**Background**

A university computer science club runs poker evenings and streams them. Someone has to deal, and the stream needs to know every card. The club wants a card dealing poker robot that stands in the middle of the table, turns to each player and deals one card at a time. A laptop, which the club has, recognises the cards, speaks and streams. The robot is often in the picture and should not look like laboratory gear.

**Goals**

- Hold a full deck of 52 plastic poker cards, 88.9 x 63.5 x 0.3 mm.
- Serve seats spread over 240 degrees. The laptop stands in the remaining gap.
- Make a half turn within 2 s without creeping on a bare table.
- Give the laptop a picture of each card's rank and suit before the card leaves.
- Deal single cards, face down, that land on the table clear of the robot.
- Play for 6 hours between charges, at an average draw of 8 W, with no mains lead on the table.

**Constraints**

- At most 320 mm across and 250 mm high, leads to the laptop not counted, so that players see each other.
- At most 2.5 kg. People will pick it up by its upper part.
- A hand may press down with 50 N on the end of the deck away from the exit.
- Nothing may break if someone holds the turning part against the base, with up to 2 N m between them.
- The laptop offers two USB-A ports.
- Used indoors, in dry rooms.
- Two robots a year. It must be cheap: club funds pay for it.
- The club has a university workshop with lathes, mills, saws, a laser cutter, a router and several kinds of 3D printer. It can order from hobby, electronics and machine-part suppliers, and send out sheet metal, casting or moulding work.

The designer's answer:

## What the table asks for

Three things are hard: parting one 0.3 mm card from the next, reading it first, and turning a head full of electronics without a heavy base.

- **Turning.** About 1 kg turns at an effective radius of 60 mm, so its inertia is 1 x 0.06² = 0.0036 kg m². A half turn in 2 s, half speeding up and half braking, needs 3.14 rad/s² and 0.011 N m, plus the drag of the leads.
- **Holding on to the table.** With friction 0.3, 1.63 kg on a disc of 114 mm mean radius slips at 2/3 x 0.3 x 16.0 N x 0.114 m = 0.36 N m. The moves must be ramped, because a strong drive can exceed that.
- **Abuse.** 2 N m between head and base, 50 N on the rear of the deck, and the base hanging from the head when lifted.

## Choices that set the layout

| Question | Chosen | Rejected, and why |
|---|---|---|
| Which card leaves? | The lowest, driven from beneath | The top one: it sinks 15.6 mm as the deck empties, so the wheel must follow it, and its face is hidden by the deck |
| What turns the head? | A 270 degree hobby servo under a separate ball bearing | A stepper and belt: needs homing at each start. The servo alone: the battery would tilt its small output shaft, and lifting would hang the base on the horn's screw |
| What carries the wheel? | Its own axle in two bushes | The gear motor's plastic shaft: the wheel would overhang with no outer bearing, while the card gate tolerates only 0.1 mm |
| What holds back the second card? | An adjustable gate | A reversing roller: a second drive to pay for and control |

The deck lies in a tower on a turning plate. Under it are the wheel in front and a webcam behind. The battery and most boards sit outside on one side wall, one converter on the rear wall, and the gear motor outside the other side wall. A sweep of 270 degrees covers the seats, so slack leads do and no slip ring is needed.

## A servo that gives only torque

The battery's middle hangs 59 mm off the axis: 0.29 kg x 9.81 x 0.059 = 0.17 N m of tilt. A hand on the deck's rear tilts the head far more: 50 N x 0.043 m = 2.2 N m. A 6805 bearing (25 x 37 x 7) takes both and the weight: 2.4 N m over its 31 mm ball circle is 77 N, against a static rating of about 2.6 kN. Its outer ring is pressed into a cap screwed to the foot. An aluminium hub sits in its inner ring between a shoulder and a circlip, so the robot can be lifted by its tower.

Four screw heads on the servo's horn reach into holes in the hub. The horn stays 1 mm below the hub, and the servo floats on rubber grommets, so neither height nor slight misalignment loads its shaft. At 2 N m, shared evenly, each head carries 2000 / (4 x 7) = 71 N, and each of the four hub screws 2000 / (4 x 8.5) = 59 N. Both are small for M3 steel. If play left one head to carry all, 286 N acting 2 mm above the horn would bend its thread to about 430 MPa; class 8.8 yields at 640 MPa.

The servo's case dips 2.6 mm into a well in the wooden base, with 1.9 mm free under it. This keeps the head lower.

## Getting exactly one card out

A 61 mm tyre with three rubber bands gives a tread 64.6 mm across. Its crown stands 1.3 mm above the deck floor. A rail at the rear holds the deck level, and its ramp lets a card that is drawn back climb again.

The gate's two hard feet stand 0.5 mm above the lowest card's underside. The first card passes with 0.2 mm to spare; the second is caught by 0.1 mm. A rubber lip between the feet, at 0.4 mm, helps at a low spot of the wheel and gives at a high one. Slots allow 1 mm of adjustment each way.

The last cards are too light to grip, so a plate with a 78 g steel bar lies on the deck. It gives about 0.75 N on the wheel with one card left and 1.2 N with a full deck.

| Axis | Needed | Available |
|---|---|---|
| Turret | 0.011 N m plus lead drag | 0.67 N m steady, 2 N m stall |
| Wheel | about 0.6 N x 0.032 m = 0.02 N m, full deck | 0.02 N m steady, 0.08 N m stall |

The wheel motor works at its steady rating, but only in short bursts. Grip is the tighter limit: 1.2 N at a rubber friction of 0.6 gives 0.72 N against the estimated 0.6 N.

## Seeing the card

The webcam's lens lies 80 mm below the lowest card. The deck floor narrows to a 28 mm tail at the rear, which leaves both rear corners open. One of them always shows an index. A rechargeable lamp shines in through the front wall.

## Pieces, materials and processes

At two a year no tooling pays. Printing suits the shaped pieces; machining is kept for fits that must run true.

| Piece | Material | Process and what it asks |
|---|---|---|
| Wood slice | Ash, for its looks on the stream | Routed; rounded furrows that a cutter can follow |
| Foot | PETG, for the servo's heat | Printed on its sole; lead tunnel with a sloping roof |
| Bearing cap | Acetal | Turned; seat and outside in one chucking |
| Turret hub | Aluminium 6061-T6 | Turned; bearing seat and horn pocket in one chucking |
| Base plate | PETG | Printed on its underside, which seats on the hub |
| Tower | PETG | Printed upright; supports under ledges and in the slot, bush seats reamed together |
| Deck floor, gate | PLA | Printed in 0.1 mm layers, which set the height of the floor's rail; the gate lies on its back |
| Gate lip | Natural rubber | Laser-cut from 1 mm sheet |
| Deck weight, its bar | PLA, mild steel | Printed on its smooth sole; sawn flat bar |
| Axle | Free-cutting steel | Turned, flats milled, ground to 4.95 mm |
| Wheel hub, coupler | PETG | Printed solid; the hub's bore reamed true to its rim |

Bought are the servo and horn, bearing, circlip, bushes, gear motor, tyre and bands, webcam, lamp, battery and all circuit modules.

## Power and leads

An 11.1 V, 6 Ah pack feeds a 4 A fuse, a rocker switch and two converters. One gives the servo 6.8 V. The other gives the motor driver 8 V, of which about 2 V is lost in the bridge, so the gear motor sees 6 V. With both drives stalled the pack gives (6.8 x 2.6 + 8 x 1) / 0.85 / 11.1 = 2.7 A. The laptop's two USB ports feed controller and webcam.

Full sweep takes 270 mm of the servo's 300 mm lead and 490 mm of the USB leads, which are over 550 mm long.

## Assembly and changing a band

The foot is screwed to the wood from beneath, then the servo, then the cap with bearing and hub. Plate and tower go on as one, and their hub screws are driven from above through the still open tower. Wheel, axle, motor, deck floor and gate follow, then lamp, battery and boards.

To change a band, take off the motor, slacken the wheel's set screw and draw the axle. Floor and gate stay.

## Check against the brief

| Target | Verdict |
|---|---|
| 52 cards | Met: deck and weight stack 27.6 mm high in a 38.7 mm deep pocket |
| 240 degrees | Met: 270 |
| Half turn in 2 s, no creeping | Met by calculation, with ramped moves: 0.011 N m against 0.36 N m of hold, and at most 180 of the servo's 375 degrees/s; lead drag to be tested |
| Picture before dealing | View is clear; lighting and recognition to be tested |
| Single cards | To be tested with a real deck; the tread must run true within 0.1 mm. Cards leave face down; the same test must show that none turns over as it falls |
| Landing clear | To be tested, but clear by calculation. At 0.68 m/s a card falls 179 mm while travelling 130 mm, and its tail lands 173 mm from the axis. With a full deck the motor slows to about 0.5 m/s, and the tail lands 43 + 96 = 139 mm from the axis. Level with the wood's top, 18 mm up, it has fallen 161 mm and travelled 91 mm, so its tail is 43 + 91 = 134 mm out. The wood therefore reaches 120 mm at most, which leaves 134 - 120 = 14 mm; at 144 mm it would catch the tail by 10 mm. The price is a weaker hold on the table, 0.36 N m |
| 6 hours at 8 W | Pack: met by calculation, 66.6 / 8 = 8.3 h when new and 0.8 x 66.6 / 8 = 6.7 h at 80% of its capacity. That takes at least 6 x 8 / 0.8 / 11.1 = 5.41 Ah; 5.2 Ah would give only 5.8 h. Lamp: to last at 80% of its capacity it needs a cell of at least 6 x 0.5 / 0.8 / 3.7 = 1.01 Ah; 0.85 Ah would give only 5 h. Its 1.1 Ah cell, in a case 58 mm wide, gives 0.8 x 4.07 / 0.5 = 6.5 h by calculation, still to be tested |
| 320 across, 250 high | Met: about 233 and 219 mm |
| 2.5 kg, lifted by the head | Met: about 1.63 kg, estimated; circlip and cap hold the base |
| 50 N on the deck's rear | To be tested: 50 x 27.2 / 74.7 = 18 MPa at the tail's root if taken as solid, but the print is half filled. PLA bears about 50 MPa, so the tail must be printed solid first |
| 2 N m held | Met by calculation for a short hold, but missed for a long one: a long stall can overheat the servo, and nothing here is made to stop that. A resettable fuse in its 6.8 V lead must carry normal moves but cut a long stall; its rating has to be found by a stall test that watches the servo's heat |
| Two USB-A ports | Met |
| Not like laboratory gear | Partly missed: the base is natural wood, but boards, battery and leads stay in view. A vented cover must hide them, except the servo and USB leads, which need room to sweep and stay partly in view, and it must bear the robot's weight when hands lift by it; its own weight and the air for the heat sink have to be worked out |
| Dry rooms | Met; the open boards would not bear wet ones |
| Cheap | Not costed; mostly prints and hobby modules. Parts, material and workshop hours must be added up for the club before release |

Three weak spots keep it cheap, but stay open. The feed is timed, with no sensor to confirm a card; it needs one at the slot, unless the webcam's next picture proves enough. The lip holds little by itself, so the gate must be set with a feeler gauge; the trial deals must show how long that setting lasts. The lamp has its own switch and needs its own charging; the club has yet to say if that suits it, or if the main pack must feed the lamp.

The model that follows doesn't yet contain the resettable fuse and the vented cover. Both hold up its release.

design.py (build123d, millimetres) builds the pieces and their assembly, and ends with product, the parts list, where each made piece names the folder of its shop programs. Its other words: bodies: what moves as one, the first standing still; joins: how the copies of a body hold; joints: a tree, each at 0 in the pose drawn; loose: taken away before the rest moves; couples: gears, screws, belts and cables; cables: drawn only; order: each copy with the way it comes from, and how far; show: about six seconds of the product at work; in_place: wound, tied or threaded where it sits; yearly: how many are made in a year; spec: the ratings, loads, sizes and flows of such a product; drives: what moves each axis; tools: tool points with their payload. Part 1 of 3:

FILE: design.py
"""Card dealing poker robot: a servo turns the tower, and a rubber wheel under the deck sends the lowest card out along +x."""
import math

from build123d import *


# ---- Wood slice
WOOD_T = 18
WOOD_RADII = (116, 114, 114, 112, 113, 111, 112, 114, 115, 114, 112, 113, 111, 112, 110, 112, 113, 111,
              112, 111, 111, 112, 114, 112, 113, 115, 117, 119, 119, 120, 119, 120, 119, 119, 119, 118)  # the bark edge from +x round, routed from a slab
BARK_DIP = 1.6  # furrows between those radii
BARK_R = 15
BARK_BEVEL = 2.5
WELL, WELL_R, WELL_DEPTH = (43.4, 22), 3.5, 4.5  # under the servo
HEAD_SUNK = 1  # the foot's screws stay off the table

# ---- Fasteners: ISO 7045 pan heads and ISO 10642 countersunk heads as (diameter, height)
PAN_HEAD = {2: (4, 1.6), 2.2: (4.2, 1.8), 3: (5.6, 2.4)}
SINK_HEAD = {3: (6.72, 1.86), 4: (8.96, 2.48)}
CLEARANCE = {3: 3.4, 4: 4.5}
PUSH, SLIDE = 0.2, 0.3  # play of printed fits
INSERT_WALL = 0.5
TAPPING_PILOT = 1.9  # for 2.2 mm tapping screws
LEAD_IN = 0.4
NUT_AF, NUT_T = 5.5, 1.5  # thin nut ISO 4035 M3
WAFER_HEAD = (7, 0.8)  # of the gate's M2.5 screws

# ---- Standard hobby servo, with its origin under the ears on the output's axis
SERVO_L, SERVO_W = 40.4, 20
SERVO_UP, SERVO_DOWN = 10, 26.7
SERVO_NEAR = 10.1  # from the axis to the nearer end
SERVO_MID = SERVO_NEAR - SERVO_L / 2
SERVO_EARS, SERVO_EAR_T = 54.5, 2.5
SERVO_HOLES = [(SERVO_MID + x, y) for x in (-24.75, 24.75) for y in (-5, 5)]
SERVO_BOSS_D, SERVO_BOSS_H = 13, 1.6
SPLINE_D, SPLINE_H, SPLINE_TEETH = 5.9, 3.8, 25
SERVO_GEAR_D, SERVO_GEAR_T, SERVO_GEAR_AT = 14, 3, 5.5  # its output gear, and how far under the boss's top it lies
HORN_D, HORN_H, HORN_T, HORN_PCD = 20, 5, 3, 14
HORN_WEB = 1.7
HORN_TOP = SERVO_UP + SERVO_BOSS_H + SPLINE_H + HORN_WEB
DOG_D, DOG_H = 5.5, 3  # heads of the four ISO 4762 M3 screws in the horn, which drive the hub
SERVO_HOLE, SERVO_FLOAT = 4.4, 0.4  # it floats on rubber, and so lines up with the bearing
MOUNT_D, MOUNT_T, EYELET_D, EYELET_T = 6.6, 1.25, 3, 0.3  # flanges of its grommets, and the eyelets in them

# ---- Foot and turret bearing, heights above the wood
FOOT_TURN = 76  # the way that the servo's short end points
FOOT_SOLE_D, FOOT_D, FOOT_H = 51, 56, 41.2
FOOT_TAIL, FOOT_TAIL_W, FOOT_BLEND = 39, 28, 8
FOOT_BOLT_R, CAP_BOLT_R = 20, 23.2
FOOT_BOLT_ANGLES = (55, 125, 235, 305)
LEAD_SLOT, LEAD_TUNNEL = (6, 4.4), (11, 6)  # room for the servo's lead to bend, and a way out that its 7.6 x 2.5 socket passes
BEARING_BORE, BEARING_D, BEARING_W = 25, 37, 7  # ball bearing 6805
BEARING_SUNK = 1  # into the foot, where it centres the cap
CAP_SEAT = BEARING_D - 0.08  # press fit, since the battery's weight travels round the outer ring
HUB_SEAT = BEARING_BORE + 0.012  # k6, so that the turret can't cock in the inner ring
CAP_LIP, CAP_OPENING = 1.8, 34.5
CAP_H = BEARING_W - BEARING_SUNK + CAP_LIP
CLIP_T, CLIP_GROOVE_D, CLIP_GROOVE_W, CLIP_EDGE = 1.2, 23.9, 1.3, 1.7  # circlip DIN 471 25 x 1.2 under the inner ring
CLIP_BACK, CLIP_LUG, CLIP_LUG_W, CLIP_GAP, CLIP_HOLE = 3, 4.4, 4, 4.2, 2
HUB_TAIL = CLIP_GROOVE_W + CLIP_EDGE  # the hub's heights count from the bearing's underside
HUB_SHOULDER_D, HUB_SHOULDER_H = 27, 0.8
HUB_FLANGE_D, HUB_FLANGE_T, HUB_PCD = 33, 2, 17
HUB_PILOT_D, HUB_PILOT_H = 10, 3
HUB_POCKET_D, HUB_POCKET_H, HUB_BORE = 20.6, 2, 6.2
DOG_HOLE, DOG_DEPTH = DOG_D + 0.1, 3.5  # the heads' own chamfers lead them in
HORN_FLOAT = 1  # between horn and hub, so that the servo's height doesn't count and its shaft carries no weight
HUB_FLANGE_Z = BEARING_W + HUB_SHOULDER_H
HUB_FACE_Z = HUB_FLANGE_Z + HUB_FLANGE_T
HUB_H = HUB_FACE_Z + HUB_PILOT_H
HUB_Z = WOOD_T + FOOT_H - BEARING_SUNK
EAR_H = FOOT_H - BEARING_SUNK + HUB_POCKET_H - HORN_FLOAT - HORN_TOP
MOUNT_H = EAR_H - MOUNT_T - EYELET_T

# ---- Base plate and tower, heights above the plate
PLATE_D, PLATE_T, PLATE_R = 132, 8, 2.5
PLATE_Z = HUB_Z + HUB_FACE_Z
TOWER_Z = PLATE_Z + PLATE_T
TOWER_L, TOWER_W, TOWER_H, TOWER_R, WALL = 105, 80, 142, 5, 7
FACE_X, FACE_Y = TOWER_L / 2, TOWER_W / 2
INNER_X, INNER_Y = FACE_X - WALL, FACE_Y - WALL
NOTCH_Y = (-23, 0)
SILL_H, LINTEL_H = 98, 104.4
WINDOW_W, WINDOW_H = 24, 37.6
COLLAR_ROOM = 1.5  # round the wheel's collar, in a notch at the window's far side
CORNER, CORNER_H = 9, 12  # screw blocks in the lower corners
TOWER_BOLTS = [(x * (INNER_X - 4), y * (INNER_Y - 4)) for x in (-1, 1) for y in (-1, 1)]
SHELF_X, SHELF_W, SHELF_T = (-14, 26), 9.5, 4  # shelves under the deck floor
FLOOR_BOLTS = [(x, y) for x in (-8, 20) for y in (-28, 28)]
PANEL_T, PANEL_H = 1.5, 34  # thin seats in the rear wall
SWITCH_Y, FUSE_Y = 23.5, -23.5  # a driver passes them to the webcam's screws
SWITCH_CUT, FUSE_HOLE, GROMMET_HOLE = (19.3, 13), 12.2, 12  # for a 21 x 15 rocker switch, a 5 x 20 fuse holder and a 12 x 8 grommet
GROMMETS = [(0, PANEL_H), (FUSE_Y, 56)]  # y and height: one for the webcam's lead, one for the battery's
GUIDE_Y, GUIDE_H = 26, 90  # two eyes for the leads on the rear wall

# ---- Feed wheel and its drive
AXLE_X, AXLE_H = 39.5, 71
WHEEL_TURN = -110
AXLE_D, AXLE_FLAT = 4.95, 2  # runs in 5 mm bushes; the flat's distance from the axis
AXLE_FREE, AXLE_DRIVEN = 42, 48.5  # its ends, from the wheel's middle
AXLE_CHAMFER = 0.4
BUSH_D, BUSH_L, BUSH_FLANGE, BUSH_T = 7, 5, 11, 1  # flanged bush 5 x 7 x 5
BUSH_YS = (-INNER_Y, FACE_Y)  # the faces on which their flanges lie
END_PLAY = 0.2  # at each end of the coupler, which locates the axle between bush and motor shaft
WHEEL_BORE, BOSS_D = 5, 10  # the bore is reamed
COLLAR_D, COLLAR_L = 16, 8  # on the wheel's far side
SET_SCREW_L, SET_SCREW_IN, NUT_R = 5, 3.8, 5.2  # M3 set screws: from the end of collar and coupler, and their nuts' outer face from the axis
TYRE_D, TYRE_W, TYRE_NOTCHES = 61, 20, 32
RIM_D, RIM_T, NAVE_D, SPOKES, SPOKE_T = 38, 2.6, 23, 12, 1.4
RIM_BEAD, TYRE_STRETCH = 1, 1
BAND_T = 0.6
BANDS = ((-9.5, 9), (-8.5, 6.5), (-6.5, 4.5))  # edges of each band, from the tyre outward
COLLAR_END = TYRE_W / 2 + COLLAR_L
WHEEL_FLAT_AT, WHEEL_FLAT_L = COLLAR_END - SET_SCREW_IN, 6  # under the collar's set screw
COUPLER_W, COUPLER_Y, COUPLER_L = 14, FACE_Y + BUSH_T + END_PLAY, 17
MOTOR_Y = 59  # TT gear motor: its face toward the wheel
MOTOR_W, MOTOR_T = 22.5, 18.8
MOTOR_SHAFT, MOTOR_FLAT, MOTOR_OUT = 5.4, 3.7, 9
MOTOR_GEAR_D, MOTOR_GEAR_T = 16, 4  # its output gear
MOTOR_HOLES = [(-20.5, y) for y in (-8.75, 8.75)]
LEDGE_X, MOTOR_BLOCK_X = 12, 28
UPPER_LEDGE_Y, UPPER_LEDGE_H = 70, (84, 91)
LOWER_LEDGE_Y, LOWER_LEDGE_H = 65.5, (57.2, AXLE_H - MOTOR_W / 2)
LEDGE_EDGE, LEDGE_BLEND = 1.5, 2
CLAMP_AT, CLAMP_L = (38, 63), 10
CLAMP_SLEEVE = (5, 2)  # the screw tightens on this brass sleeve, with its tip 0.25 into the pad
CLAMP_PAD = (10, 6, 1)  # rubber, on the gearbox

# ---- Cards, deck floor, gate and deck weight
# From the crown on, nothing lies under the card: the wheel drives it until its tail drops out from under the deck.
CARD_L, CARD_W, CARD_T, CARD_R, CARDS = 88.9, 63.5, 0.3, 3.2, 52  # poker size
CROWN_H = AXLE_H + TYRE_D / 2 + len(BANDS) * BAND_T
CARD_H = CROWN_H - 0.05  # deck and weight dent the bands
FLOOR_T, FLOOR_PLAY = 4, 0.3
FLOOR_X = INNER_X - FLOOR_PLAY
FLOOR_TAIL_W, FLOOR_BODY_X = 28, -16  # the camera sees the card's corners beside the tail
RAIL_L, RAIL_RAMP, RAIL_TAPE = 4, 9, 0.15  # PTFE tape lies on the rail
RAIL_H = CARD_H - RAIL_TAPE - SILL_H
GATE_GAP = 0.5  # from the lowest card's underside to the gate's hard feet: more than one card, less than two
LIP_GAP = 0.4  # to its rubber lip, which holds the second card at a low spot of the wheel and gives at a high one
GATE_W, GATE_T, GATE_TALL, GATE_TRAVEL = 24, 2.4, 33, 2
GATE_SEAT = GATE_T - WAFER_HEAD[1]  # left under the screw heads
GATE_BOLT_Y, GATE_BOLT_HS = -4, (16, 26)  # in line with the rear notch
GATE_H = CARD_H + GATE_GAP
LIP_W, LIP_TALL, LIP_T, LIP_FREE, LIP_SWING = 14, 10, 1, 4.8, 2
LIP_OUT = GATE_GAP - LIP_GAP
WEIGHT_BAR, WEIGHT_BAR_X = (20, 50, 10), 32  # steel, over the wheel: 0.75 N on the bands with the last card, 1.2 N with a full deck
WEIGHT_T, WEIGHT_WALL, WEIGHT_GRIP = 2, 1.6, (30, 3)

# ---- Lamp and webcam
LAMP_H = 16
LAMP_W, LAMP_TALL, LAMP_BARREL, LAMP_DEEP = 58, 31, 9.5, 22
LAMP_FINS, LAMP_FIN_PITCH, LAMP_FIN_Y, LAMP_FIN_L, LAMP_FIN_OUT = 4, 6.5, -1.5, 13, 4
LAMP_RIBS, LAMP_RIB_PITCH = 5, 4.5
LAMP_VENT, LAMP_VENT_X, LAMP_VENT_DEPTH = (4.5, 15), -6.5, 1.2
LAMP_BUTTON, LAMP_BUTTON_X = (18, 17, 0.6), 6.5
LAMP_PANEL, LAMP_PANEL_Z = (20, 8), 7
LAMP_PORT, LAMP_PORT_Z = (9, 3.2), 15
LAMP_NOSE, LAMP_CELL, LAMP_CELL_AT = (22, 16), (48, 25, 9.5), (1.5, 0, 10.5)
CAMERA_X, CAMERA_W, CAMERA_PITCH, CAMERA_POST = -26, 32, 28, 5

# ---- Electrics on the left wall, each at (x, height) on a pad of foam tape
PITCH, PIN, PCB_T, HEADER_H = 2.54, 0.64, 1.6, 2.5
PINCH = 0.04  # by which spring contacts are narrower than their pins
BREADBOARD_AT, BREADBOARD, BREADBOARD_PAD = (28.4, 115.5), (35, 47, 8.5), 1
CONTROLLER, CONTROLLER_ROWS, CONTROLLER_PINS = (28, 52), 10 * PITCH, 15
CONTROLLER_PINS_Y = 1.2
CONVERTER_AT, CONVERTER, CONVERTER_PAD = (-24.5, 126), (43, 21), 2
FEED_CONVERTER_AT = (9, 62)  # a second one on the rear wall, at y and height
CONVERTER_CANS = [(-15.5, -0.5), (15.5, -0.5)]
CONVERTER_PADS = [(x, y) for x in (-19.5, 19.5) for y in (-8.5, 8.5)]
DRIVER_AT, DRIVER, DRIVER_PAD = (-21.5, 83), 43, 3
DRIVER_CANS = [(-5, 10.5), (8.5, 4.5)]
DRIVER_TERMINALS = [(-17.5, 9, 2, -90), (17.5, 9, 2, 90), (6.5, 17.7, 3, 180)]  # x, y, poles, turn
DRIVER_HEADER = (-9.5, 19)
SINK_W, SINK_H, SINK_Y = 23, 25, -10
BATTERY_X, BATTERY, BATTERY_R, BATTERY_PAD = 2, (67, 36.5, 54), 9, 1
TAPE_X, TAPE_W, TAPE_T, TAPE_END = 15, 26, 0.3, 26
JUMPER_W, JUMPER_L = 2.5, 14
JUMPER_ROWS = (-1, -3, -4, -5)  # on the breadboard: driver IN3 and IN4, servo signal, ground
RESISTOR_D, RESISTOR_L = 2.3, 6.3  # under the controller, from IN3 to ground
JACK_TOP, JACK_END = Vector(-55, -50, 161), Vector(-68, -74, 105)
JACK_L, PLUG_L = 27, 35
CONNECTOR_AT = (-10, -101, 77)
USB_SHELL, USB_GRIP = (8.25, 2.4, 6.65), (12, 6.4, 20)  # USB-C
LAPTOP_PLUGS = [(-190, -195, 120), (-165, -180, 120)]  # on the table: x, y, heading

UP = (Align.CENTER, Align.CENTER, Align.MIN)
DOWN = (Align.CENTER, Align.CENTER, Align.MAX)
CUT = Mode.SUBTRACT


def polar(radius, angles):
    return [(radius * math.cos(math.radians(a)), radius * math.sin(math.radians(a))) for a in angles]


def block(xs, ys, zs, mode=Mode.ADD):
    """A box between the given limits."""
    with Locations((sum(xs) / 2, sum(ys) / 2, sum(zs) / 2)):
        Box(abs(xs[1] - xs[0]), abs(ys[1] - ys[0]), abs(zs[1] - zs[0]), mode=mode)


def insert_hole(d, depth):
    """Seat of a heat-set insert, down from the current locations."""
    Cylinder(d / 2 + INSERT_WALL, depth, align=DOWN, mode=CUT)


def sunk_hole(d, depth, below=0):
    """Clearance hole with a countersink for ISO 10642, down from the current locations; the head lies so far below the face."""
    CounterSinkHole(CLEARANCE[d] / 2, SINK_HEAD[d][0] / 2 + below, depth, 90)


def set_screw_seat(end, inward):
    """Hole for a set screw along +y, and a slot for its nut from the face at z = end; inward is +1 or -1 along z."""
    at = end + inward * SET_SCREW_IN
    block((-(NUT_AF + PUSH) / 2, (NUT_AF + PUSH) / 2), (NUT_R - NUT_T - SLIDE, NUT_R), (end, at + inward * 0.6 * NUT_AF), CUT)
    with Locations(Location((0, 0, at), (-90, 0, 0))):
        Cylinder(CLEARANCE[3] / 2, COLLAR_D, align=UP, mode=CUT)


def half_section(points):
    """A face in the XZ plane from (radius, z) corners."""
    with BuildSketch(Plane.XZ) as section:
        Polygon(*points, align=None)
    return section.sketch


def d_section(d, flat):
    with BuildSketch() as section:
        Circle(d / 2)
        with Locations((0, flat + d / 2)):
            Rectangle(d, d, mode=CUT)
    return section.sketch


def flatted_section(d, across):
    with BuildSketch() as section:
        Circle(d / 2)
        Rectangle(across, d, mode=Mode.INTERSECT)
    return section.sketch


def spline_section():
    """The servo's 25-tooth spline."""
    corners = [polar(SPLINE_D / 2 - 0.25 * (k % 2), [180 * k / SPLINE_TEETH])[0] for k in range(2 * SPLINE_TEETH)]
    with BuildSketch() as section:
        Polygon(*corners, align=None)
    return section.sketch


FOOT_BOLTS = polar(FOOT_BOLT_R, FOOT_BOLT_ANGLES)
WOOD_BOLTS = polar(FOOT_BOLT_R, [a + FOOT_TURN for a in FOOT_BOLT_ANGLES])
CAP_BOLTS = polar(CAP_BOLT_R, FOOT_BOLT_ANGLES)
HORN_BOLTS = polar(HORN_PCD / 2, range(0, 360, 90))
HUB_BOLTS = polar(HUB_PCD / 2, range(45, 360, 90))
CAMERA_BOLTS = [(x * CAMERA_PITCH / 2, y * CAMERA_PITCH / 2) for x in (-1, 1) for y in (-1, 1)]


# ================================================================ made pieces

def make_wood_slice():
    step = 360 / len(WOOD_RADII)
    corners = []
    for k, (radius, following) in enumerate(zip(WOOD_RADII, WOOD_RADII[1:] + WOOD_RADII[:1])):
        corners += polar(radius, [k * step]) + polar((radius + following) / 2 - BARK_DIP, [(k + 0.5) * step])
    with BuildPart() as wood:
        with BuildSketch() as outline:
            Polygon(*corners, align=None)
            fillet(outline.vertices(), BARK_R)
        extrude(amount=WOOD_T)
        chamfer(wood.edges().group_by(Axis.Z)[-1], BARK_BEVEL)
        with Locations(*[Location((x, y, 0), (180, 0, 0)) for x, y in WOOD_BOLTS]):
            sunk_hole(4, WOOD_T, HEAD_SUNK)
        with BuildSketch(Plane.XY.offset(WOOD_T)):
            with Locations(polar(SERVO_MID, [FOOT_TURN])[0]):
                RectangleRounded(*WELL, WELL_R, rotation=FOOT_TURN)
        extrude(amount=-WELL_DEPTH, mode=CUT)
    return wood.part


def make_foot():
    with BuildPart() as foot:
        Cone(FOOT_SOLE_D / 2, FOOT_D / 2, FOOT_H, align=UP)
        with BuildSketch():
            with Locations((-FOOT_TAIL / 2, 0)):
                RectangleRounded(FOOT_TAIL, FOOT_TAIL_W, 1.5)
        extrude(amount=FOOT_H)
        fillet(foot.edges().filter_by_position(Axis.Z, 1, FOOT_H - 1).filter_by_position(Axis.X, -FOOT_D / 2, 0), FOOT_BLEND)
        with Locations((0, 0, FOOT_H)):  # seat of the 6805's outer ring, and room for the hub's circlip
            CounterBoreHole(CAP_OPENING / 2, (BEARING_D + PUSH) / 2, BEARING_SUNK, BEARING_SUNK + HUB_TAIL + 1)
            Cone((BEARING_D + PUSH) / 2, (BEARING_D + PUSH) / 2 + LEAD_IN, LEAD_IN, align=DOWN, mode=CUT)
        with Locations((SERVO_MID, 0)):
            Box(SERVO_L + 2 * SERVO_FLOAT, SERVO_W + 2 * SERVO_FLOAT, FOOT_H, align=UP, mode=CUT)  # window for a standard servo
        block((-FOOT_TAIL, SERVO_MID + SERVO_EARS / 2 + 2.5), (-SERVO_W / 2 - 1, SERVO_W / 2 + 1), (MOUNT_H, FOOT_H), CUT)  # seat of the ears
        with BuildSketch(Plane.XY.offset(MOUNT_H)):
            with Locations((SERVO_MID, 0)):
                Rectangle(SERVO_L + 2 * (SERVO_FLOAT + LEAD_IN), SERVO_W + 2 * (SERVO_FLOAT + LEAD_IN))
        extrude(amount=-LEAD_IN, taper=45, mode=CUT)
        block((0, SERVO_NEAR + LEAD_SLOT[0]), (-LEAD_SLOT[1] / 2, LEAD_SLOT[1] / 2), (0, MOUNT_H), CUT)  # the lead slides down here
        with BuildSketch(Plane.YZ):  # and leaves here, socket first
            half, high = LEAD_TUNNEL[0] / 2, LEAD_TUNNEL[1]
            Polygon((half, 0), (half, high), (LEAD_SLOT[1] / 2, high + half - LEAD_SLOT[1] / 2), (0, high + half - LEAD_SLOT[1] / 2), (0, 0), align=None)
            mirror(about=Plane.YZ)
        extrude(amount=FOOT_D / 2, mode=CUT)
        with Locations(*[(x, y, MOUNT_H) for x, y in SERVO_HOLES]):
            Hole(TAPPING_PILOT / 2, 9.5)
        with Locations(*[(x, y, FOOT_H) for x, y in CAP_BOLTS]):
            insert_hole(3, 10)
        with Locations(*[Location((x, y, 0), (180, 0, 0)) for x, y in FOOT_BOLTS]):
            insert_hole(4, 10)
    return foot.part


CAP_PROFILE = [(CAP_SEAT / 2 + LEAD_IN, 0), (FOOT_D / 2 - LEAD_IN, 0), (FOOT_D / 2, LEAD_IN), (FOOT_D / 2, CAP_H - LEAD_IN), (FOOT_D / 2 - LEAD_IN, CAP_H),
               (CAP_OPENING / 2, CAP_H), (CAP_OPENING / 2, CAP_H - CAP_LIP), (CAP_SEAT / 2, CAP_H - CAP_LIP), (CAP_SEAT / 2, LEAD_IN)]


def make_bearing_cap():
    """Holds the 6805's outer ring, and its lip shuts the ring in against the foot"""
    with BuildPart() as cap:
        revolve(half_section(CAP_PROFILE), Axis.Z)
        with Locations(*[(x, y, CAP_H) for x, y in CAP_BOLTS]):
            sunk_hole(3, CAP_H)
    return cap.part


def make_turret_hub():
    """Sits in the 6805 between shoulder and circlip, and carries the base plate; the horn drives it by four screw heads"""
    seat, groove, shoulder, flange, pilot, pocket = (d / 2 for d in (HUB_SEAT, CLIP_GROOVE_D, HUB_SHOULDER_D, HUB_FLANGE_D, HUB_PILOT_D, HUB_POCKET_D))
    with BuildPart() as hub:
        revolve(half_section([(pocket + LEAD_IN, -HUB_TAIL), (seat - LEAD_IN, -HUB_TAIL), (seat, LEAD_IN - HUB_TAIL), (seat, -CLIP_GROOVE_W), (groove, -CLIP_GROOVE_W),
                              (groove, 0), (seat, 0), (seat, BEARING_W), (shoulder, BEARING_W), (shoulder, HUB_FLANGE_Z), (flange, HUB_FLANGE_Z), (flange, HUB_FACE_Z),
                              (pilot, HUB_FACE_Z), (pilot, HUB_H - LEAD_IN), (pilot - LEAD_IN, HUB_H), (HUB_BORE / 2, HUB_H), (HUB_BORE / 2, HUB_POCKET_H),
                              (pocket, HUB_POCKET_H), (pocket, LEAD_IN - HUB_TAIL)]), Axis.Z)
        with Locations(*[Location((x, y, HUB_POCKET_H), (180, 0, 0)) for x, y in HORN_BOLTS]):
            Hole(DOG_HOLE / 2, DOG_DEPTH)
        with Locations(*[(x, y, HUB_FACE_Z) for x, y in HUB_BOLTS]):
            Hole(1.5, HUB_FACE_Z - HUB_POCKET_H)  # M3
    return hub.part


def make_base_plate():
    with BuildPart() as plate:
        with BuildSketch():
            Circle(PLATE_D / 2)
            Rectangle(TOWER_L, PLATE_D + 1, mode=Mode.INTERSECT)
        extrude(amount=PLATE_T)
        fillet(plate.edges().group_by(Axis.Z)[-1].filter_by(GeomType.CIRCLE), PLATE_R)
        with BuildSketch(Plane.XY.offset(PLATE_T)):  # keys that locate the tower
            with GridLocations(0, 2 * (INNER_Y - 1.7), 1, 2):
                Rectangle(2 * (INNER_X - CORNER - 0.2), 3)
        extrude(amount=2)
        chamfer(plate.edges().group_by(Axis.Z)[-1], 0.6)
        with Locations(*[(CAMERA_X + x, y, PLATE_T) for x, y in CAMERA_BOLTS]):
            Cylinder(2.8, CAMERA_POST, align=UP)
        with Locations(*[(CAMERA_X + x, y, PLATE_T + CAMERA_POST) for x, y in CAMERA_BOLTS]):
            Hole(TAPPING_PILOT / 2, 6.4)
        with Locations(*[(x, y, PLATE_T) for x, y in HUB_BOLTS]):
            sunk_hole(3, PLATE_T)
        seat, bore, deep = (HUB_PILOT_D + PUSH) / 2, HUB_BORE / 2, HUB_PILOT_H + 0.5  # for the hub's pilot, and a driver's way to the horn screw
        revolve(half_section([(0, 0), (seat + LEAD_IN, 0), (seat, LEAD_IN), (seat, deep), (bore, deep + seat - bore), (bore, PLATE_T), (0, PLATE_T)]), Axis.Z, mode=CUT)
        with Locations(*[Location((x, y, 0), (180, 0, 0)) for x, y in TOWER_BOLTS]):
            sunk_hole(3, PLATE_T)
    return plate.part


def motor_ledge(reach, heights, corner, edge):
    with BuildPart() as ledge:
        with BuildSketch(Plane.XY.offset(heights[0])) as plan:
            with Locations((LEDGE_X, INNER_Y)):
                Rectangle(FACE_X - LEDGE_X, reach - INNER_Y, align=Align.MIN)
            fillet(plan.vertices().group_by(Axis.Y)[-1], corner)
        extrude(amount=heights[1] - heights[0])
        fillet(ledge.edges().group_by(Axis.Z)[-1].sort_by(Axis.Y)[1:], edge)
    return ledge.part


def make_tower():
    with BuildPart() as tower:
        with BuildSketch() as plan:
            Rectangle(TOWER_L, TOWER_W)
            fillet(plan.vertices().group_by(Axis.Y)[0], TOWER_R)  # the motor's side stays square
            Rectangle(2 * INNER_X, 2 * INNER_Y, mode=CUT)
        extrude(amount=TOWER_H)
        block((-FACE_X, -INNER_X), NOTCH_Y, (SILL_H + FLOOR_T, TOWER_H), CUT)
        fillet(tower.edges().group_by(Axis.Z)[-1], 1)

        # ledges and seat of the gear motor
        add(motor_ledge(UPPER_LEDGE_Y, UPPER_LEDGE_H, TOWER_R, LEDGE_EDGE))
        with BuildSketch(Plane.YZ.offset(LEDGE_X + LEDGE_EDGE)):  # blend at its root
            with Locations((FACE_Y + LEDGE_BLEND, UPPER_LEDGE_H[1] + LEDGE_BLEND)):
                Rectangle(LEDGE_BLEND, LEDGE_BLEND, align=Align.MAX)
                Circle(LEDGE_BLEND, mode=CUT)
        extrude(amount=FACE_X - LEDGE_X - 2 * LEDGE_EDGE)
        add(motor_ledge(LOWER_LEDGE_Y, LOWER_LEDGE_H, 2, 1))
        block((LEDGE_X, MOTOR_BLOCK_X), (FACE_Y, MOTOR_Y), (LOWER_LEDGE_H[0], UPPER_LEDGE_H[0] + 3))
        with Locations(*[Location((AXLE_X + x, MOTOR_Y, AXLE_H + z), (-90, 0, 0)) for x, z in MOTOR_HOLES]):
            insert_hole(3, 8)  # for the TT gear motor's two holes
        with Locations((*CLAMP_AT, UPPER_LEDGE_H[1])):
            insert_hole(3, UPPER_LEDGE_H[1] - UPPER_LEDGE_H[0])

        # card slot, wheel window and the seats of the bushes
        block((INNER_X, FACE_X), (-INNER_Y, INNER_Y), (SILL_H, LINTEL_H), CUT)
        block((INNER_X, FACE_X), (-WINDOW_W / 2, WINDOW_W / 2), (WINDOW_H, SILL_H), CUT)
        fillet(tower.edges().filter_by(Axis.Y).filter_by_position(Axis.Z, SILL_H, SILL_H).group_by(Axis.X)[-1], 0.8)
        reach = COLLAR_D / 2 + COLLAR_ROOM
        block((INNER_X, FACE_X), (0, COLLAR_END + COLLAR_ROOM), (AXLE_H - reach, AXLE_H + reach), CUT)  # the collar passes here, and the key for its set screw
        with Locations(Location((AXLE_X, 0, AXLE_H), (90, 0, 0))):
            Cylinder(BUSH_D / 2, TOWER_W, mode=CUT)
        with Locations(*[Location((AXLE_X, y, AXLE_H), (-90, 0, 0)) for y in BUSH_YS]):
            Cone(BUSH_D / 2, BUSH_D / 2 + LEAD_IN, LEAD_IN, align=DOWN, mode=CUT)

        # recess of the gate, and room for its lip to swing
        block((INNER_X, INNER_X + GATE_T), (-(GATE_W + SLIDE) / 2, (GATE_W + SLIDE) / 2), (LINTEL_H, GATE_H + GATE_TALL + GATE_TRAVEL / 2), CUT)
        with BuildSketch(Plane.XZ):
            with Locations((INNER_X + GATE_T, LINTEL_H)):
                Polygon((0, 0), (LIP_SWING, 0), (0, LIP_FREE), align=None)
        extrude(amount=LIP_W / 2 + 1, both=True, mode=CUT)
        with Locations(*[Location((INNER_X + GATE_T, GATE_BOLT_Y, GATE_H + z), (0, -90, 0)) for z in GATE_BOLT_HS]):
            insert_hole(2.5, 3.2)

        # shelves of the deck floor
        with BuildSketch(Plane.YZ.offset(SHELF_X[0])):
            Polygon((INNER_Y, SILL_H), (INNER_Y - SHELF_W, SILL_H), (INNER_Y - SHELF_W, SILL_H - SHELF_T), (INNER_Y, SILL_H - SHELF_T - 1.5 * SHELF_W), align=None)
            mirror(about=Plane.YZ)
        extrude(amount=SHELF_X[1] - SHELF_X[0])
        with Locations(*[(x, y, SILL_H) for x, y in FLOOR_BOLTS]):
            insert_hole(3, 5.6)

        # screw blocks over the base plate
        with GridLocations(2 * INNER_X - CORNER, 2 * INNER_Y - CORNER, 2, 2):
            Box(CORNER, CORNER, CORNER_H, align=UP)
        with Locations(*[Location((x, y, 0), (180, 0, 0)) for x, y in TOWER_BOLTS]):
            insert_hole(3, 9.6)

        # the lamp shines in here
        with BuildSketch(Plane.YZ.offset(INNER_X)):
            with Locations((0, LAMP_H)):
                RectangleRounded(LAMP_NOSE[0] + 0.3, LAMP_NOSE[1] + 0.3, 3)
        extrude(amount=WALL, mode=CUT)

        # rear wall: switch, fuse holder and grommets in thin seats, and the eyes for the leads
        with BuildSketch(Plane.YZ.offset(-FACE_X + PANEL_T)):
            with Locations((SWITCH_Y, PANEL_H)):
                Rectangle(SWITCH_CUT[1] + 4, SWITCH_CUT[0] + 6)
            with Locations(*GROMMETS, (FUSE_Y, PANEL_H)):
                Circle(9)
        extrude(amount=WALL - PANEL_T, mode=CUT)
        with BuildSketch(Plane.XZ.offset(-SWITCH_Y)):  # sloping roof over the switch
            with Locations((-INNER_X, PANEL_H + SWITCH_CUT[0] / 2 + 3)):
                Polygon((0, 0), (0, WALL), (PANEL_T - WALL, 0), align=None)
        extrude(amount=SWITCH_CUT[1] / 2 + 2, both=True, mode=CUT)
        with BuildSketch(Plane.YZ.offset(-FACE_X)):
            with Locations((SWITCH_Y, PANEL_H)):
                Rectangle(SWITCH_CUT[1], SWITCH_CUT[0])
            with Locations((FUSE_Y, PANEL_H)):
                Circle(FUSE_HOLE / 2)
            with Locations(*GROMMETS):
                Circle(GROMMET_HOLE / 2)
        extrude(amount=PANEL_T, mode=CUT)
        with BuildSketch(Plane.XZ.offset(GUIDE_Y), Plane.XZ.offset(-GUIDE_Y)):
            with Locations((-FACE_X, GUIDE_H)):
                Polygon((0, 6), (-7, 6), (-7, -4), (0, -12), align=None)
                with Locations((-2.6, 0)):
                    SlotOverall(7.6, 3.6, rotation=90, mode=CUT)
        extrude(amount=3, both=True)
    return tower.part


RAIL_LINE = [(-FLOOR_X, RAIL_H), (RAIL_L - FLOOR_X, RAIL_H), (RAIL_L + RAIL_RAMP - FLOOR_X, FLOOR_T)]


def make_deck_floor():
    """Open for the wheel in front and for the camera at the rear corners"""
    with BuildPart() as floor:
        with BuildSketch() as plan:
            with Locations((FLOOR_BODY_X, 0)):
                Rectangle(FLOOR_X - FLOOR_BODY_X, 2 * (INNER_Y - FLOOR_PLAY), align=(Align.MIN, Align.CENTER))
            Rectangle(FLOOR_X, FLOOR_TAIL_W, align=(Align.MAX, Align.CENTER))
            with Locations((AXLE_X - 20, 0)):
                Rectangle(TYRE_D, WINDOW_W, align=(Align.MIN, Align.CENTER), mode=CUT)
            fillet(plan.vertices().filter_by_position(Axis.X, FLOOR_BODY_X, FLOOR_X), 2)
        extrude(amount=FLOOR_T)
        chamfer(floor.edges().group_by(Axis.Z)[0], LEAD_IN)
        with BuildSketch(Plane.XZ):  # rail that keeps the deck level with the wheel's crown; a card that is drawn back climbs its ramp
            Polygon(*RAIL_LINE[::-1], (-FLOOR_X, FLOOR_T), align=None)
        extrude(amount=FLOOR_TAIL_W / 2, both=True)
        with Locations(*[(x, y, FLOOR_T) for x, y in FLOOR_BOLTS]):
            sunk_hole(3, FLOOR_T)
    return floor.part


def make_gate():
    """Its two square feet, on y = 0, let one card pass and take no lift from the others; z points to the deck"""
    low, high = GATE_BOLT_HS
    with BuildPart() as gate:
        Box(GATE_W, GATE_TALL, GATE_T, align=(Align.CENTER, Align.MIN, Align.MIN))
        chamfer(gate.edges().filter_by(Axis.Y).group_by(Axis.Z)[0], LEAD_IN)
        across = (-(LIP_W + SLIDE) / 2, (LIP_W + SLIDE) / 2)
        block(across, (0, LIP_TALL - LIP_OUT), (GATE_T - LIP_T, GATE_T), CUT)  # seat of the lip
        block(across, (0, LIP_FREE - LIP_OUT), (0, GATE_T), CUT)  # the lip swings here
        with BuildSketch():
            with Locations((-GATE_BOLT_Y, low), (-GATE_BOLT_Y, high)):
                SlotCenterToCenter(GATE_TRAVEL, 2.5 + PUSH, rotation=90)
        extrude(amount=GATE_T, mode=CUT)
        with BuildSketch(Plane.XY.offset(GATE_SEAT)):
            with Locations((-GATE_BOLT_Y, (low + high) / 2)):
                SlotCenterToCenter(high - low + GATE_TRAVEL, WAFER_HEAD[0] + 2 * PUSH, rotation=90)
        extrude(amount=GATE_T, mode=CUT)
    return gate.part


def make_gate_lip():
    """Glued into the gate, then trimmed against a 0.1 feeler gauge laid on the gate's feet"""
    with BuildPart() as lip:
        Box(LIP_W, LIP_TALL, LIP_T, align=(Align.CENTER, Align.MIN, Align.MIN))
    return lip.part


def make_deck_weight():
    """A plate of the cards' size that lies on the deck, with a seat for the steel bar and a rib to lift it by"""
    long, wide, high = WEIGHT_BAR
    with BuildPart() as weight:
        with BuildSketch():
            RectangleRounded(CARD_L, CARD_W, CARD_R)
        extrude(amount=WEIGHT_T)
        chamfer(weight.edges().group_by(Axis.Z)[0], 0.3)
        with BuildSketch(Plane.XY.offset(WEIGHT_T)):
            with Locations((WEIGHT_BAR_X, 0)):
                RectangleRounded(long + SLIDE + 2 * WEIGHT_WALL, wide + SLIDE + 2 * WEIGHT_WALL, WEIGHT_WALL)
            with Locations((WEIGHT_BAR_X - (long + WEIGHT_GRIP[0]) / 2, 0)):
                RectangleRounded(*WEIGHT_GRIP, 1)
        extrude(amount=high)
        with Locations((WEIGHT_BAR_X, 0, WEIGHT_T)):
            Box(long + SLIDE, wide + SLIDE, high, align=UP, mode=CUT)
        chamfer(weight.faces().sort_by(Axis.Z)[-1].inner_wires()[0].edges(), LEAD_IN)
    return weight.part


def make_weight_bar():
    """Flat bar 20 x 10"""
    with BuildPart() as bar:
        Box(*WEIGHT_BAR, align=UP)
    return bar.part


def make_axle():
    """z = 0 in the wheel's middle; the driven end points to -z. It is round in both bushes."""
    with BuildPart() as axle:
        with Locations((0, 0, -AXLE_DRIVEN)):
            Cylinder(AXLE_D / 2, AXLE_DRIVEN + AXLE_FREE, align=UP)
        chamfer(axle.edges().filter_by(GeomType.CIRCLE), AXLE_CHAMFER)
        block((-AXLE_D, AXLE_D), (AXLE_FLAT, AXLE_D), (-AXLE_DRIVEN, -COUPLER_Y), CUT)  # flat in the coupler
        block((-AXLE_D, AXLE_D), (AXLE_FLAT, AXLE_D), (-WHEEL_FLAT_AT - WHEEL_FLAT_L / 2, -WHEEL_FLAT_AT + WHEEL_FLAT_L / 2), CUT)  # flat in the wheel's collar
    return axle.part


def rim_profile(d):
    """The face on which the tyre sits, with the bead that keeps it on."""
    r, half = d / 2, TYRE_W / 2
    return [(r, -half), (r, -3), (r + RIM_BEAD, -1.5), (r + RIM_BEAD, 1.5), (r, 3), (r, half)]


def make_wheel_hub():
    half, inner = TYRE_W / 2, RIM_D / 2 - RIM_T
    with BuildPart() as hub:
        revolve(half_section([(inner, -half), *rim_profile(RIM_D), (inner, half)]), Axis.Z)
        with BuildSketch(Plane.XY.offset(-half)):
            with PolarLocations(RIM_D / 4 - 0.5, SPOKES):
                Rectangle(RIM_D / 2 - 1, SPOKE_T)
            Circle(NAVE_D / 2)
            Circle(NAVE_D / 2 - SPOKE_T, mode=CUT)
        extrude(amount=TYRE_W - 1)
        Cylinder(BOSS_D / 2, TYRE_W)
        with Locations((0, 0, -half)):
            Cylinder(NAVE_D / 2 - 0.5, TYRE_W - 5, align=UP)
            Cylinder(COLLAR_D / 2, COLLAR_L, align=DOWN)
        with Locations((0, 0, half), Location((0, 0, -COLLAR_END), (180, 0, 0))):
            CounterSinkHole(WHEEL_BORE / 2, WHEEL_BORE / 2 + 0.3, half + COLLAR_END, 90)
        set_screw_seat(-COLLAR_END, 1)
    return hub.part


def make_coupler():
    """The gear motor's shaft enters at z = 0 and floats there on its flats; the axle enters at the top and is held by a set screw."""
    motor_depth, axle_depth = COUPLER_Y + COUPLER_L - MOTOR_Y + MOTOR_OUT + END_PLAY, AXLE_DRIVEN - COUPLER_Y
    with BuildPart() as coupler:
        Box(COUPLER_W, COUPLER_W, COUPLER_L, align=UP)
        fillet(coupler.edges().filter_by(Axis.Z), 0.6)
        extrude(flatted_section(MOTOR_SHAFT + PUSH, MOTOR_FLAT + PUSH), amount=motor_depth, mode=CUT)  # pushes onto the TT gear motor's shaft
        extrude(Pos(0, 0, COUPLER_L) * d_section(AXLE_D + PUSH, AXLE_FLAT + PUSH / 2), amount=-axle_depth, mode=CUT)
        chamfer(coupler.faces().sort_by(Axis.Z)[0].inner_wires()[0].edges() + coupler.faces().sort_by(Axis.Z)[-1].inner_wires()[0].edges(), LEAD_IN)
        set_screw_seat(COUPLER_L, -1)
    return coupler.part


# ================================================================ bought: fasteners and bearings

def make_pan_screw(d, length):
    across, high = PAN_HEAD[d]
    with BuildPart() as screw:
        Cylinder(across / 2, high, align=UP)
        fillet(screw.edges().sort_by(Axis.Z)[-1], 0.5 * high)
        Cylinder(d / 2, length, align=DOWN)
        chamfer(screw.edges().sort_by(Axis.Z)[0], 0.12 * d)
        with Locations((0, 0, high), Location((0, 0, high), (0, 0, 90))):
            Box(0.5 * across, 0.12 * across, 0.55 * high, align=DOWN, mode=CUT)
    return screw.part


def make_countersunk_screw(d, length):
    across, high = SINK_HEAD[d]
    with BuildPart() as screw:
        revolve(half_section([(0, -length), (0.4 * d, -length), (d / 2, 0.1 * d - length), (d / 2, -high), (across / 2, 0), (0, 0)]), Axis.Z)
        with BuildSketch():
            RegularPolygon(d / 4 + 0.25, 6, major_radius=False)
        extrude(amount=-0.7 * high, mode=CUT)
    return screw.part


def make_cap_screw(length):
    """M3."""
    with BuildPart() as screw:
        Cylinder(DOG_D / 2, DOG_H, align=UP)
        chamfer(screw.edges().sort_by(Axis.Z)[-1], 0.3)
        Cylinder(1.5, length, align=DOWN)
        chamfer(screw.edges().sort_by(Axis.Z)[0], 0.36)
        with BuildSketch(Plane.XY.offset(DOG_H)):
            RegularPolygon(1.25, 6, major_radius=False)
        extrude(amount=-1.65, mode=CUT)
    return screw.part


def make_set_screw():
    with BuildPart() as screw:
        Cylinder(1.5, SET_SCREW_L, align=DOWN)
        chamfer(screw.edges().sort_by(Axis.Z)[0], 0.36)
        with BuildSketch():
            RegularPolygon(0.75, 6, major_radius=False)
        extrude(amount=-1.95, mode=CUT)
    return screw.part


def make_wafer_screw(d, length):
    across, high = WAFER_HEAD
    with BuildPart() as screw:
        Cylinder(across / 2, high, align=UP)
        fillet(screw.edges().sort_by(Axis.Z)[-1], 0.5 * high)
        Cylinder(d / 2, length, align=DOWN)
        chamfer(screw.edges().sort_by(Axis.Z)[0], 0.12 * d)
        with Locations((0, 0, high), Location((0, 0, high), (0, 0, 90))):
            Box(0.8 * d, 0.2 * d, 1.2, align=DOWN, mode=CUT)
    return screw.part


def make_thin_nut():
    with BuildPart() as nut:
        with BuildSketch():
            RegularPolygon(NUT_AF / 2, 6, major_radius=False)
            Circle(1.5, mode=CUT)
        extrude(amount=NUT_T)
    return nut.part


def make_insert(d, length):
    with BuildPart() as insert:
        Cylinder(d / 2 + INSERT_WALL, length, align=DOWN)
        Hole(d / 2)
    return insert.part


def make_ring(bore, outside, width):
    with BuildPart() as ring:
        Cylinder(outside / 2, width, align=UP)
        Hole(bore / 2)
        chamfer(ring.edges().filter_by(GeomType.CIRCLE), 0.3)
    return ring.part


def make_sleeve(bore, outside, length):
    with BuildPart() as sleeve:
        Cylinder(outside / 2, length, align=UP)
        Hole(bore / 2)
    return sleeve.part


def make_bush():
    with BuildPart() as bush:
        revolve(half_section([(2.5, BUSH_T - BUSH_L), (BUSH_D / 2 - 0.3, BUSH_T - BUSH_L), (BUSH_D / 2, BUSH_T - BUSH_L + 0.5), (BUSH_D / 2, 0),
                              (BUSH_FLANGE / 2, 0), (BUSH_FLANGE / 2, BUSH_T), (2.8, BUSH_T), (2.5, BUSH_T - 0.3)]), Axis.Z)
    return bush.part


def make_circlip():
    inner, across = CLIP_GROOVE_D / 2, (CLIP_GAP + CLIP_LUG_W) / 2
    down = math.sqrt((inner + CLIP_LUG - CLIP_HOLE) ** 2 - across**2)
    with BuildPart() as clip:
        with BuildSketch() as flat:
            with Locations((0, 0.2 * CLIP_BACK)):
                Circle(inner + 0.8 * CLIP_BACK)  # it thins towards its lugs
            with Locations((-across, -0.6 * inner), (across, -0.6 * inner)):
                Rectangle(CLIP_LUG_W, inner + CLIP_LUG, align=(Align.CENTER, Align.MAX))
            Circle(inner + CLIP_LUG, mode=Mode.INTERSECT)
            Circle(inner, mode=CUT)
            Rectangle(CLIP_GAP, inner + 2 * CLIP_LUG, align=(Align.CENTER, Align.MAX), mode=CUT)
            fillet(flat.vertices(), 0.15 * CLIP_BACK)
            with Locations((-across, -down), (across, -down)):
                Circle(CLIP_HOLE / 2, mode=CUT)
        extrude(amount=CLIP_T)
    return clip.part


# ================================================================ bought: drives and wheel

def make_servo_case():
    with BuildPart() as case:
        with BuildSketch(Plane.XY.offset(-SERVO_DOWN)):
            with Locations((SERVO_MID, 0)):
                RectangleRounded(SERVO_L, SERVO_W, 1)
        extrude(amount=SERVO_DOWN + SERVO_UP)
        with BuildSketch():
            with Locations((SERVO_MID, 0)):
                RectangleRounded(SERVO_EARS, SERVO_W, 1.6)
            with Locations(*SERVO_HOLES):
                Circle(SERVO_HOLE / 2, mode=CUT)
        extrude(amount=SERVO_EAR_T)
        with BuildSketch(Plane.XY.offset(SERVO_UP)):
            Circle(SERVO_BOSS_D / 2)
            with Locations((-8, 0)):
                Circle(5)
        extrude(amount=SERVO_BOSS_H)
        with Locations((0, 0, SERVO_UP + SERVO_BOSS_H)):
            Hole(SPLINE_D / 2 + 0.05, 8)
        with Locations((0, 0, SERVO_UP + SERVO_BOSS_H - SERVO_GEAR_AT)):
            Cylinder(SERVO_GEAR_D / 2 + 0.5, SERVO_GEAR_T + 0.2, mode=CUT)
        block((SERVO_NEAR - 1.5, SERVO_NEAR), (-2.3, 2.3), (3 - SERVO_DOWN, 5 - SERVO_DOWN), CUT)  # the lead comes out here
    return case.part


def make_servo_output():
    """z = 0 at the top of the spline."""
    with BuildPart() as output:
        extrude(spline_section(), amount=-SPLINE_H)
        with Locations((0, 0, -SPLINE_H)):
            Cylinder(SPLINE_D / 2, 7.9, align=DOWN)
        with Locations((0, 0, -SPLINE_H - SERVO_GEAR_AT)):
            Cylinder(SERVO_GEAR_D / 2, SERVO_GEAR_T)
        Hole(1.5, 5.5)
    return output.part


def make_servo_grommet():
    """z = 0 under the servo's ear."""
    bore, waist, flange, top = EYELET_D / 2, SERVO_HOLE / 2, MOUNT_D / 2, SERVO_EAR_T + MOUNT_T
    with BuildPart() as grommet:
        revolve(half_section([(bore, -MOUNT_T), (flange, -MOUNT_T), (flange, 0), (waist, 0), (waist, SERVO_EAR_T), (flange, SERVO_EAR_T), (flange, top), (bore, top)]), Axis.Z)
    return grommet.part


def make_servo_eyelet():
    """The screw clamps through it; z = 0 under the servo's ear."""
    with BuildPart() as eyelet:
        with Locations((0, 0, -MOUNT_T)):
            Cylinder(EYELET_D / 2, SERVO_EAR_T + 2 * MOUNT_T, align=UP)
            Cylinder(2.75, EYELET_T, align=DOWN)
        Hole(1.15)
    return eyelet.part


def make_servo_screw():
    with BuildPart() as screw:
        add(make_pan_screw(2.2, 13))
        Cylinder(3, 0.6, align=UP)
    return screw.part


def make_servo_horn():
    """z = 0 on the face of the disc."""
    with BuildPart() as horn:
        Cylinder(HORN_D / 2, HORN_T, align=DOWN)
        chamfer(horn.edges().filter_by(GeomType.CIRCLE), 0.3)
        Cylinder(4.5, HORN_H, align=DOWN)
        extrude(Pos(0, 0, -HORN_WEB) * spline_section(), amount=-HORN_H, mode=CUT)
        Hole(1.6)
        with Locations(*HORN_BOLTS):
            Hole(1.5)
    return horn.part


def make_gearbox():
    """TT gear motor: the shaft is the z axis, and the motor lies at -x."""
    with BuildPart() as box:
        block((-26.3, 11.3), (-MOTOR_W / 2, MOTOR_W / 2), (0, MOTOR_T))
        fillet(box.edges().filter_by(Axis.Z).group_by(Axis.X)[-1], 5)
        fillet(box.edges().filter_by(Axis.Z).group_by(Axis.X)[0], 1.5)
        chamfer(box.faces().sort_by(Axis.Z)[-1].edges() + box.faces().sort_by(Axis.Z)[0].edges(), 0.5)
        with BuildSketch(Plane.XY.offset(MOTOR_T / 2 + 2)):  # seam of the two halves
            with Locations((-7.5, 0)):
                Rectangle(50, 50)
                RectangleRounded(37, MOTOR_W - 0.6, 4.7, mode=CUT)
        extrude(amount=0.3, mode=CUT)
        with BuildSketch(Plane.XY.offset(MOTOR_T / 2)):  # front lug and the strap's hooks
            with Locations((11.3, 0)):
                SlotCenterToCenter(6, 5.4)
            with Locations((14.3, 0)):
                Circle(1.5, mode=CUT)
            with Locations((-16, 0)):
                Rectangle(2, MOTOR_W + 1.6)
        extrude(amount=1.5, both=True)
        with Locations((0, 0, MOTOR_T)):
            Cylinder(4.5, 0.8)
        with Locations((-11, 0, 0)):
            Cylinder(2, 2, align=DOWN)
        with Locations(*MOTOR_HOLES):
            Hole(1.55)
        Hole(MOTOR_SHAFT / 2 + 0.1)
        with Locations((0, 0, MOTOR_T / 2)):
            Cylinder(MOTOR_GEAR_D / 2 + 0.5, MOTOR_GEAR_T + 0.2, mode=CUT)
    return box.part


def make_motor_can():
    with BuildPart() as can:
        with BuildSketch(Plane.YZ.offset(-26.3)):
            with Locations((0, MOTOR_T / 2)):
                Circle(10.1)
                Rectangle(21, 15.1, mode=Mode.INTERSECT)
        extrude(amount=-23.7)
        with Locations(Location((-50, 0, MOTOR_T / 2), (0, -90, 0))):
            Cylinder(5, 2, align=UP)
        with Locations((-48, 0, MOTOR_T / 2)):
            Box(0.4, 2.2, 18.4)  # solder tabs
    return can.part


def make_motor_strap():
    with BuildPart() as strap:
        with BuildSketch(Plane.XY.offset(MOTOR_T / 2)):
            with Locations((-14, 0)):
                Rectangle(39, MOTOR_W + 1.8, align=(Align.MAX, Align.CENTER))
                Rectangle(38, MOTOR_W + 0.2, align=(Align.MAX, Align.CENTER), mode=CUT)
        extrude(amount=2.7, both=True)
        with Locations((-16, 0, MOTOR_T / 2)):
            Box(2.4, MOTOR_W + 4, 3.4, mode=CUT)
    return strap.part


def make_motor_shaft():
    with BuildPart() as shaft:
        extrude(Pos(0, 0, -MOTOR_OUT) * flatted_section(MOTOR_SHAFT, MOTOR_FLAT), amount=MOTOR_T + 2 * MOTOR_OUT)
        with Locations((0, 0, MOTOR_T / 2)):
            Cylinder(MOTOR_SHAFT / 2, MOTOR_T - 1)
            Cylinder(MOTOR_GEAR_D / 2, MOTOR_GEAR_T)
        with Locations((0, 0, MOTOR_T + MOTOR_OUT), (0, 0, -MOTOR_OUT)):
            Cylinder(0.9, 14, mode=CUT)
    return shaft.part

def make_tyre():
    r, half = TYRE_D / 2, TYRE_W / 2
    with BuildPart() as tyre:
        revolve(half_section([*rim_profile(RIM_D - TYRE_STRETCH)[::-1], (r - 6.5, -half), (r - 6, -half - 0.4), (r - 1.2, -half - 0.4), (r, -half + 0.8),
                              (r, half - 0.8), (r - 1.2, half + 0.4), (r - 6, half + 0.4), (r - 6.5, half)]), Axis.Z)
        with Locations((0, 0, half + 0.4), (0, 0, -half - 0.4)):
            with PolarLocations(r, TYRE_NOTCHES):
                Box(4.4, 1, 3, mode=CUT)
    return tyre.part


def make_band(layer):
    with BuildPart() as band:
        with BuildSketch(Plane.XY.offset(BANDS[layer][0])):
            Circle(TYRE_D / 2 + (layer + 1) * BAND_T)
            Circle(TYRE_D / 2 + layer * BAND_T, mode=CUT)
        extrude(amount=BANDS[layer][1] - BANDS[layer][0])
    return band.part


def make_rail_tape():
    with BuildPart() as tape:
        with BuildSketch(Plane.XZ):
            Polygon(*RAIL_LINE, *[(x, z + RAIL_TAPE) for x, z in RAIL_LINE[::-1]], align=None)
        extrude(amount=FLOOR_TAIL_W / 2, both=True)
    return tape.part


def make_cards(count):
    with BuildPart() as cards:
        with BuildSketch():
            RectangleRounded(CARD_L, CARD_W, CARD_R)
        extrude(amount=count * CARD_T)
    return cards.part


# ================================================================ bought: lamp and webcam

def make_lamp_body():
    """z points out of the front wall."""
    end, tip = LAMP_W / 2, LAMP_DEEP + LAMP_FIN_OUT
    with BuildPart() as lamp:
        with BuildSketch(Plane.XY.offset(LAMP_BARREL)):
            RectangleRounded(LAMP_W, LAMP_TALL, 6)
        extrude(amount=LAMP_DEEP - LAMP_BARREL)
        fillet(lamp.edges().group_by(Axis.Z)[-1] + lamp.edges().group_by(Axis.Z)[0], 1.5)
        with BuildSketch(Plane.XY.offset(LAMP_PORT_Z)):  # seam
            Rectangle(2 * LAMP_W, 2 * LAMP_W)
            RectangleRounded(LAMP_W - 0.6, LAMP_TALL - 0.6, 5.7, mode=CUT)
        extrude(amount=0.3, mode=CUT)
        with BuildSketch(Plane.XY.offset(LAMP_DEEP)):  # vents between the fins and beside them
            with Locations((LAMP_FIN_L / 2 - end + 1, LAMP_FIN_Y)):
                with GridLocations(0, LAMP_FIN_PITCH, 1, LAMP_FINS - 1):
                    SlotOverall(LAMP_FIN_L - 3, LAMP_FIN_PITCH - 2.5)
            with Locations((LAMP_VENT_X, 0)):
                Rectangle(*LAMP_VENT)
        extrude(amount=-LAMP_VENT_DEPTH, mode=CUT)
        with BuildSketch(*[Plane.XZ.offset((k - (LAMP_FINS - 1) / 2) * LAMP_FIN_PITCH - LAMP_FIN_Y) for k in range(LAMP_FINS)]) as fins:
            Polygon((0.5 - end, LAMP_DEEP - 1.5), (LAMP_FIN_L - end, LAMP_DEEP - 1.5), (LAMP_FIN_L - end, tip), (1 - end, tip), align=None)
            fillet(fins.vertices().sort_by(Axis.Y)[2:], 1.8)
        extrude(amount=0.6, both=True)
        with BuildSketch(*[Plane.XZ.offset((k - (LAMP_RIBS - 1) / 2) * LAMP_RIB_PITCH) for k in range(LAMP_RIBS)]):  # ribs round the far edge
            with Locations((end - 2, LAMP_DEEP - 1.7)):
                RectangleRounded(5, 5, 1.2)
        extrude(amount=0.8, both=True)
        with BuildSketch(Plane.XY.offset(LAMP_DEEP)):  # seat of the button
            with Locations((LAMP_BUTTON_X, 0)):
                RectangleRounded(LAMP_BUTTON[0] + 0.6, LAMP_BUTTON[1] + 0.6, 2.3)
        extrude(amount=-LAMP_BUTTON[2], mode=CUT)
        with BuildSketch():
            RectangleRounded(LAMP_TALL, LAMP_TALL - 0.8, 4)
        extrude(amount=LAMP_BARREL + 1.5)
        with BuildSketch(Plane.XZ.offset(-LAMP_TALL / 2)):  # sunk panel on top
            with Locations((0, LAMP_PANEL_Z)):
                RectangleRounded(*LAMP_PANEL, 1)
        extrude(amount=0.7, mode=CUT)
        with BuildSketch():
            RectangleRounded(*LAMP_NOSE, 3)
        extrude(amount=-3)
        with GridLocations(0, 4.6, 1, 2):  # clip
            Box(LAMP_W - 1, 4, LAMP_BARREL + 1.5, align=UP)
        Box(LAMP_W - 2.4, 2, LAMP_BARREL + 1.5, align=UP)
        with BuildSketch(Plane.YZ):  # side keys
            with Locations((9.5, 6.5), (-9.5, 6.5)):
                RectangleRounded(8, 8, 1.5)
        extrude(amount=end - 4, both=True)
        with BuildSketch(Plane.YZ.offset(-end)):  # USB-C charging port in its sunk surround
            with Locations((-1, LAMP_PORT_Z)):
                RectangleRounded(LAMP_PORT[0] + 6, LAMP_PORT[1] + 4, 2.5)
        extrude(amount=0.5, mode=CUT)
        with BuildSketch(Plane.YZ.offset(-end)):
            with Locations((-1, LAMP_PORT_Z)):
                SlotOverall(*LAMP_PORT)
                Rectangle(6.6, 0.7, mode=CUT)
        extrude(amount=5.5, mode=CUT)
        with Locations(LAMP_CELL_AT):
            Box(LAMP_CELL[0] + 0.6, *LAMP_CELL[1:], align=UP, mode=CUT)
        with Locations((0, 0, LAMP_CELL_AT[2])):
            Cylinder(5.5, LAMP_CELL_AT[2] + 3, align=DOWN, mode=CUT)  # room behind the LED
    return lamp.part


def make_lamp_button():
    with BuildPart() as button:
        with BuildSketch(Plane.XY.offset(LAMP_DEEP)):
            RectangleRounded(*LAMP_BUTTON[:2], 2)
            Circle(3, mode=CUT)
        extrude(amount=-LAMP_BUTTON[2])
    return button.part


def make_disc(d, low, high):
    with BuildPart() as disc:
        with Locations((0, 0, low)):
            Cylinder(d / 2, high - low, align=UP)
    return disc.part


def make_camera_board():
    with BuildPart() as board:
        with BuildSketch():
            RectangleRounded(CAMERA_W, CAMERA_W, 1.5)
            with Locations(*CAMERA_BOLTS):
                Circle(1.2, mode=CUT)
        extrude(amount=PCB_T)
    return board.part


def make_camera_lens():
    with BuildPart() as lens:
        with Locations((0, 0, PCB_T)):
            Box(14, 14, 5, align=UP)
            Cylinder(6.5, 13, align=UP)
        with Locations((0, 0, PCB_T + 13)):
            Cylinder(7, 4, align=UP)
        with Locations((0, 0, PCB_T + 17)):
            Hole(4, 1)
        block((-CAMERA_W / 2 + 1, -CAMERA_W / 2 + 5), (-4.5, 4.5), (PCB_T, PCB_T + 5))  # keyed 4-pin socket with the cable's plug
    return lens.part


# ================================================================ bought: electrics; z points out of the wall

def make_pad(width, height, thickness):
    with BuildPart() as pad:
        Box(width, height, thickness, align=UP)
    return pad.part


def make_breadboard():
    with BuildPart() as board:
        Box(*BREADBOARD, align=UP)
        fillet(board.edges().filter_by(Axis.Z), 1.5)
        fillet(board.edges().group_by(Axis.Z)[-1], 0.6)
        with BuildSketch(Plane.XY.offset(BREADBOARD[2])):
            with GridLocations(7 * PITCH, 0, 2, 1):
                with GridLocations(PITCH, PITCH, 5, 17):
                    Rectangle(PIN - PINCH, PIN - PINCH)
            Rectangle(2.4, 15 * PITCH)
        extrude(amount=-6.5, mode=CUT)
    return board.part


CONTROLLER_PIN_AT = [(x * CONTROLLER_ROWS / 2, CONTROLLER_PINS_Y + (k - CONTROLLER_PINS // 2) * PITCH) for x in (-1, 1) for k in range(CONTROLLER_PINS)]
USB_AT = (0, -CONTROLLER[1] / 2 - 2, PCB_T + 1.6)  # mouth of the socket
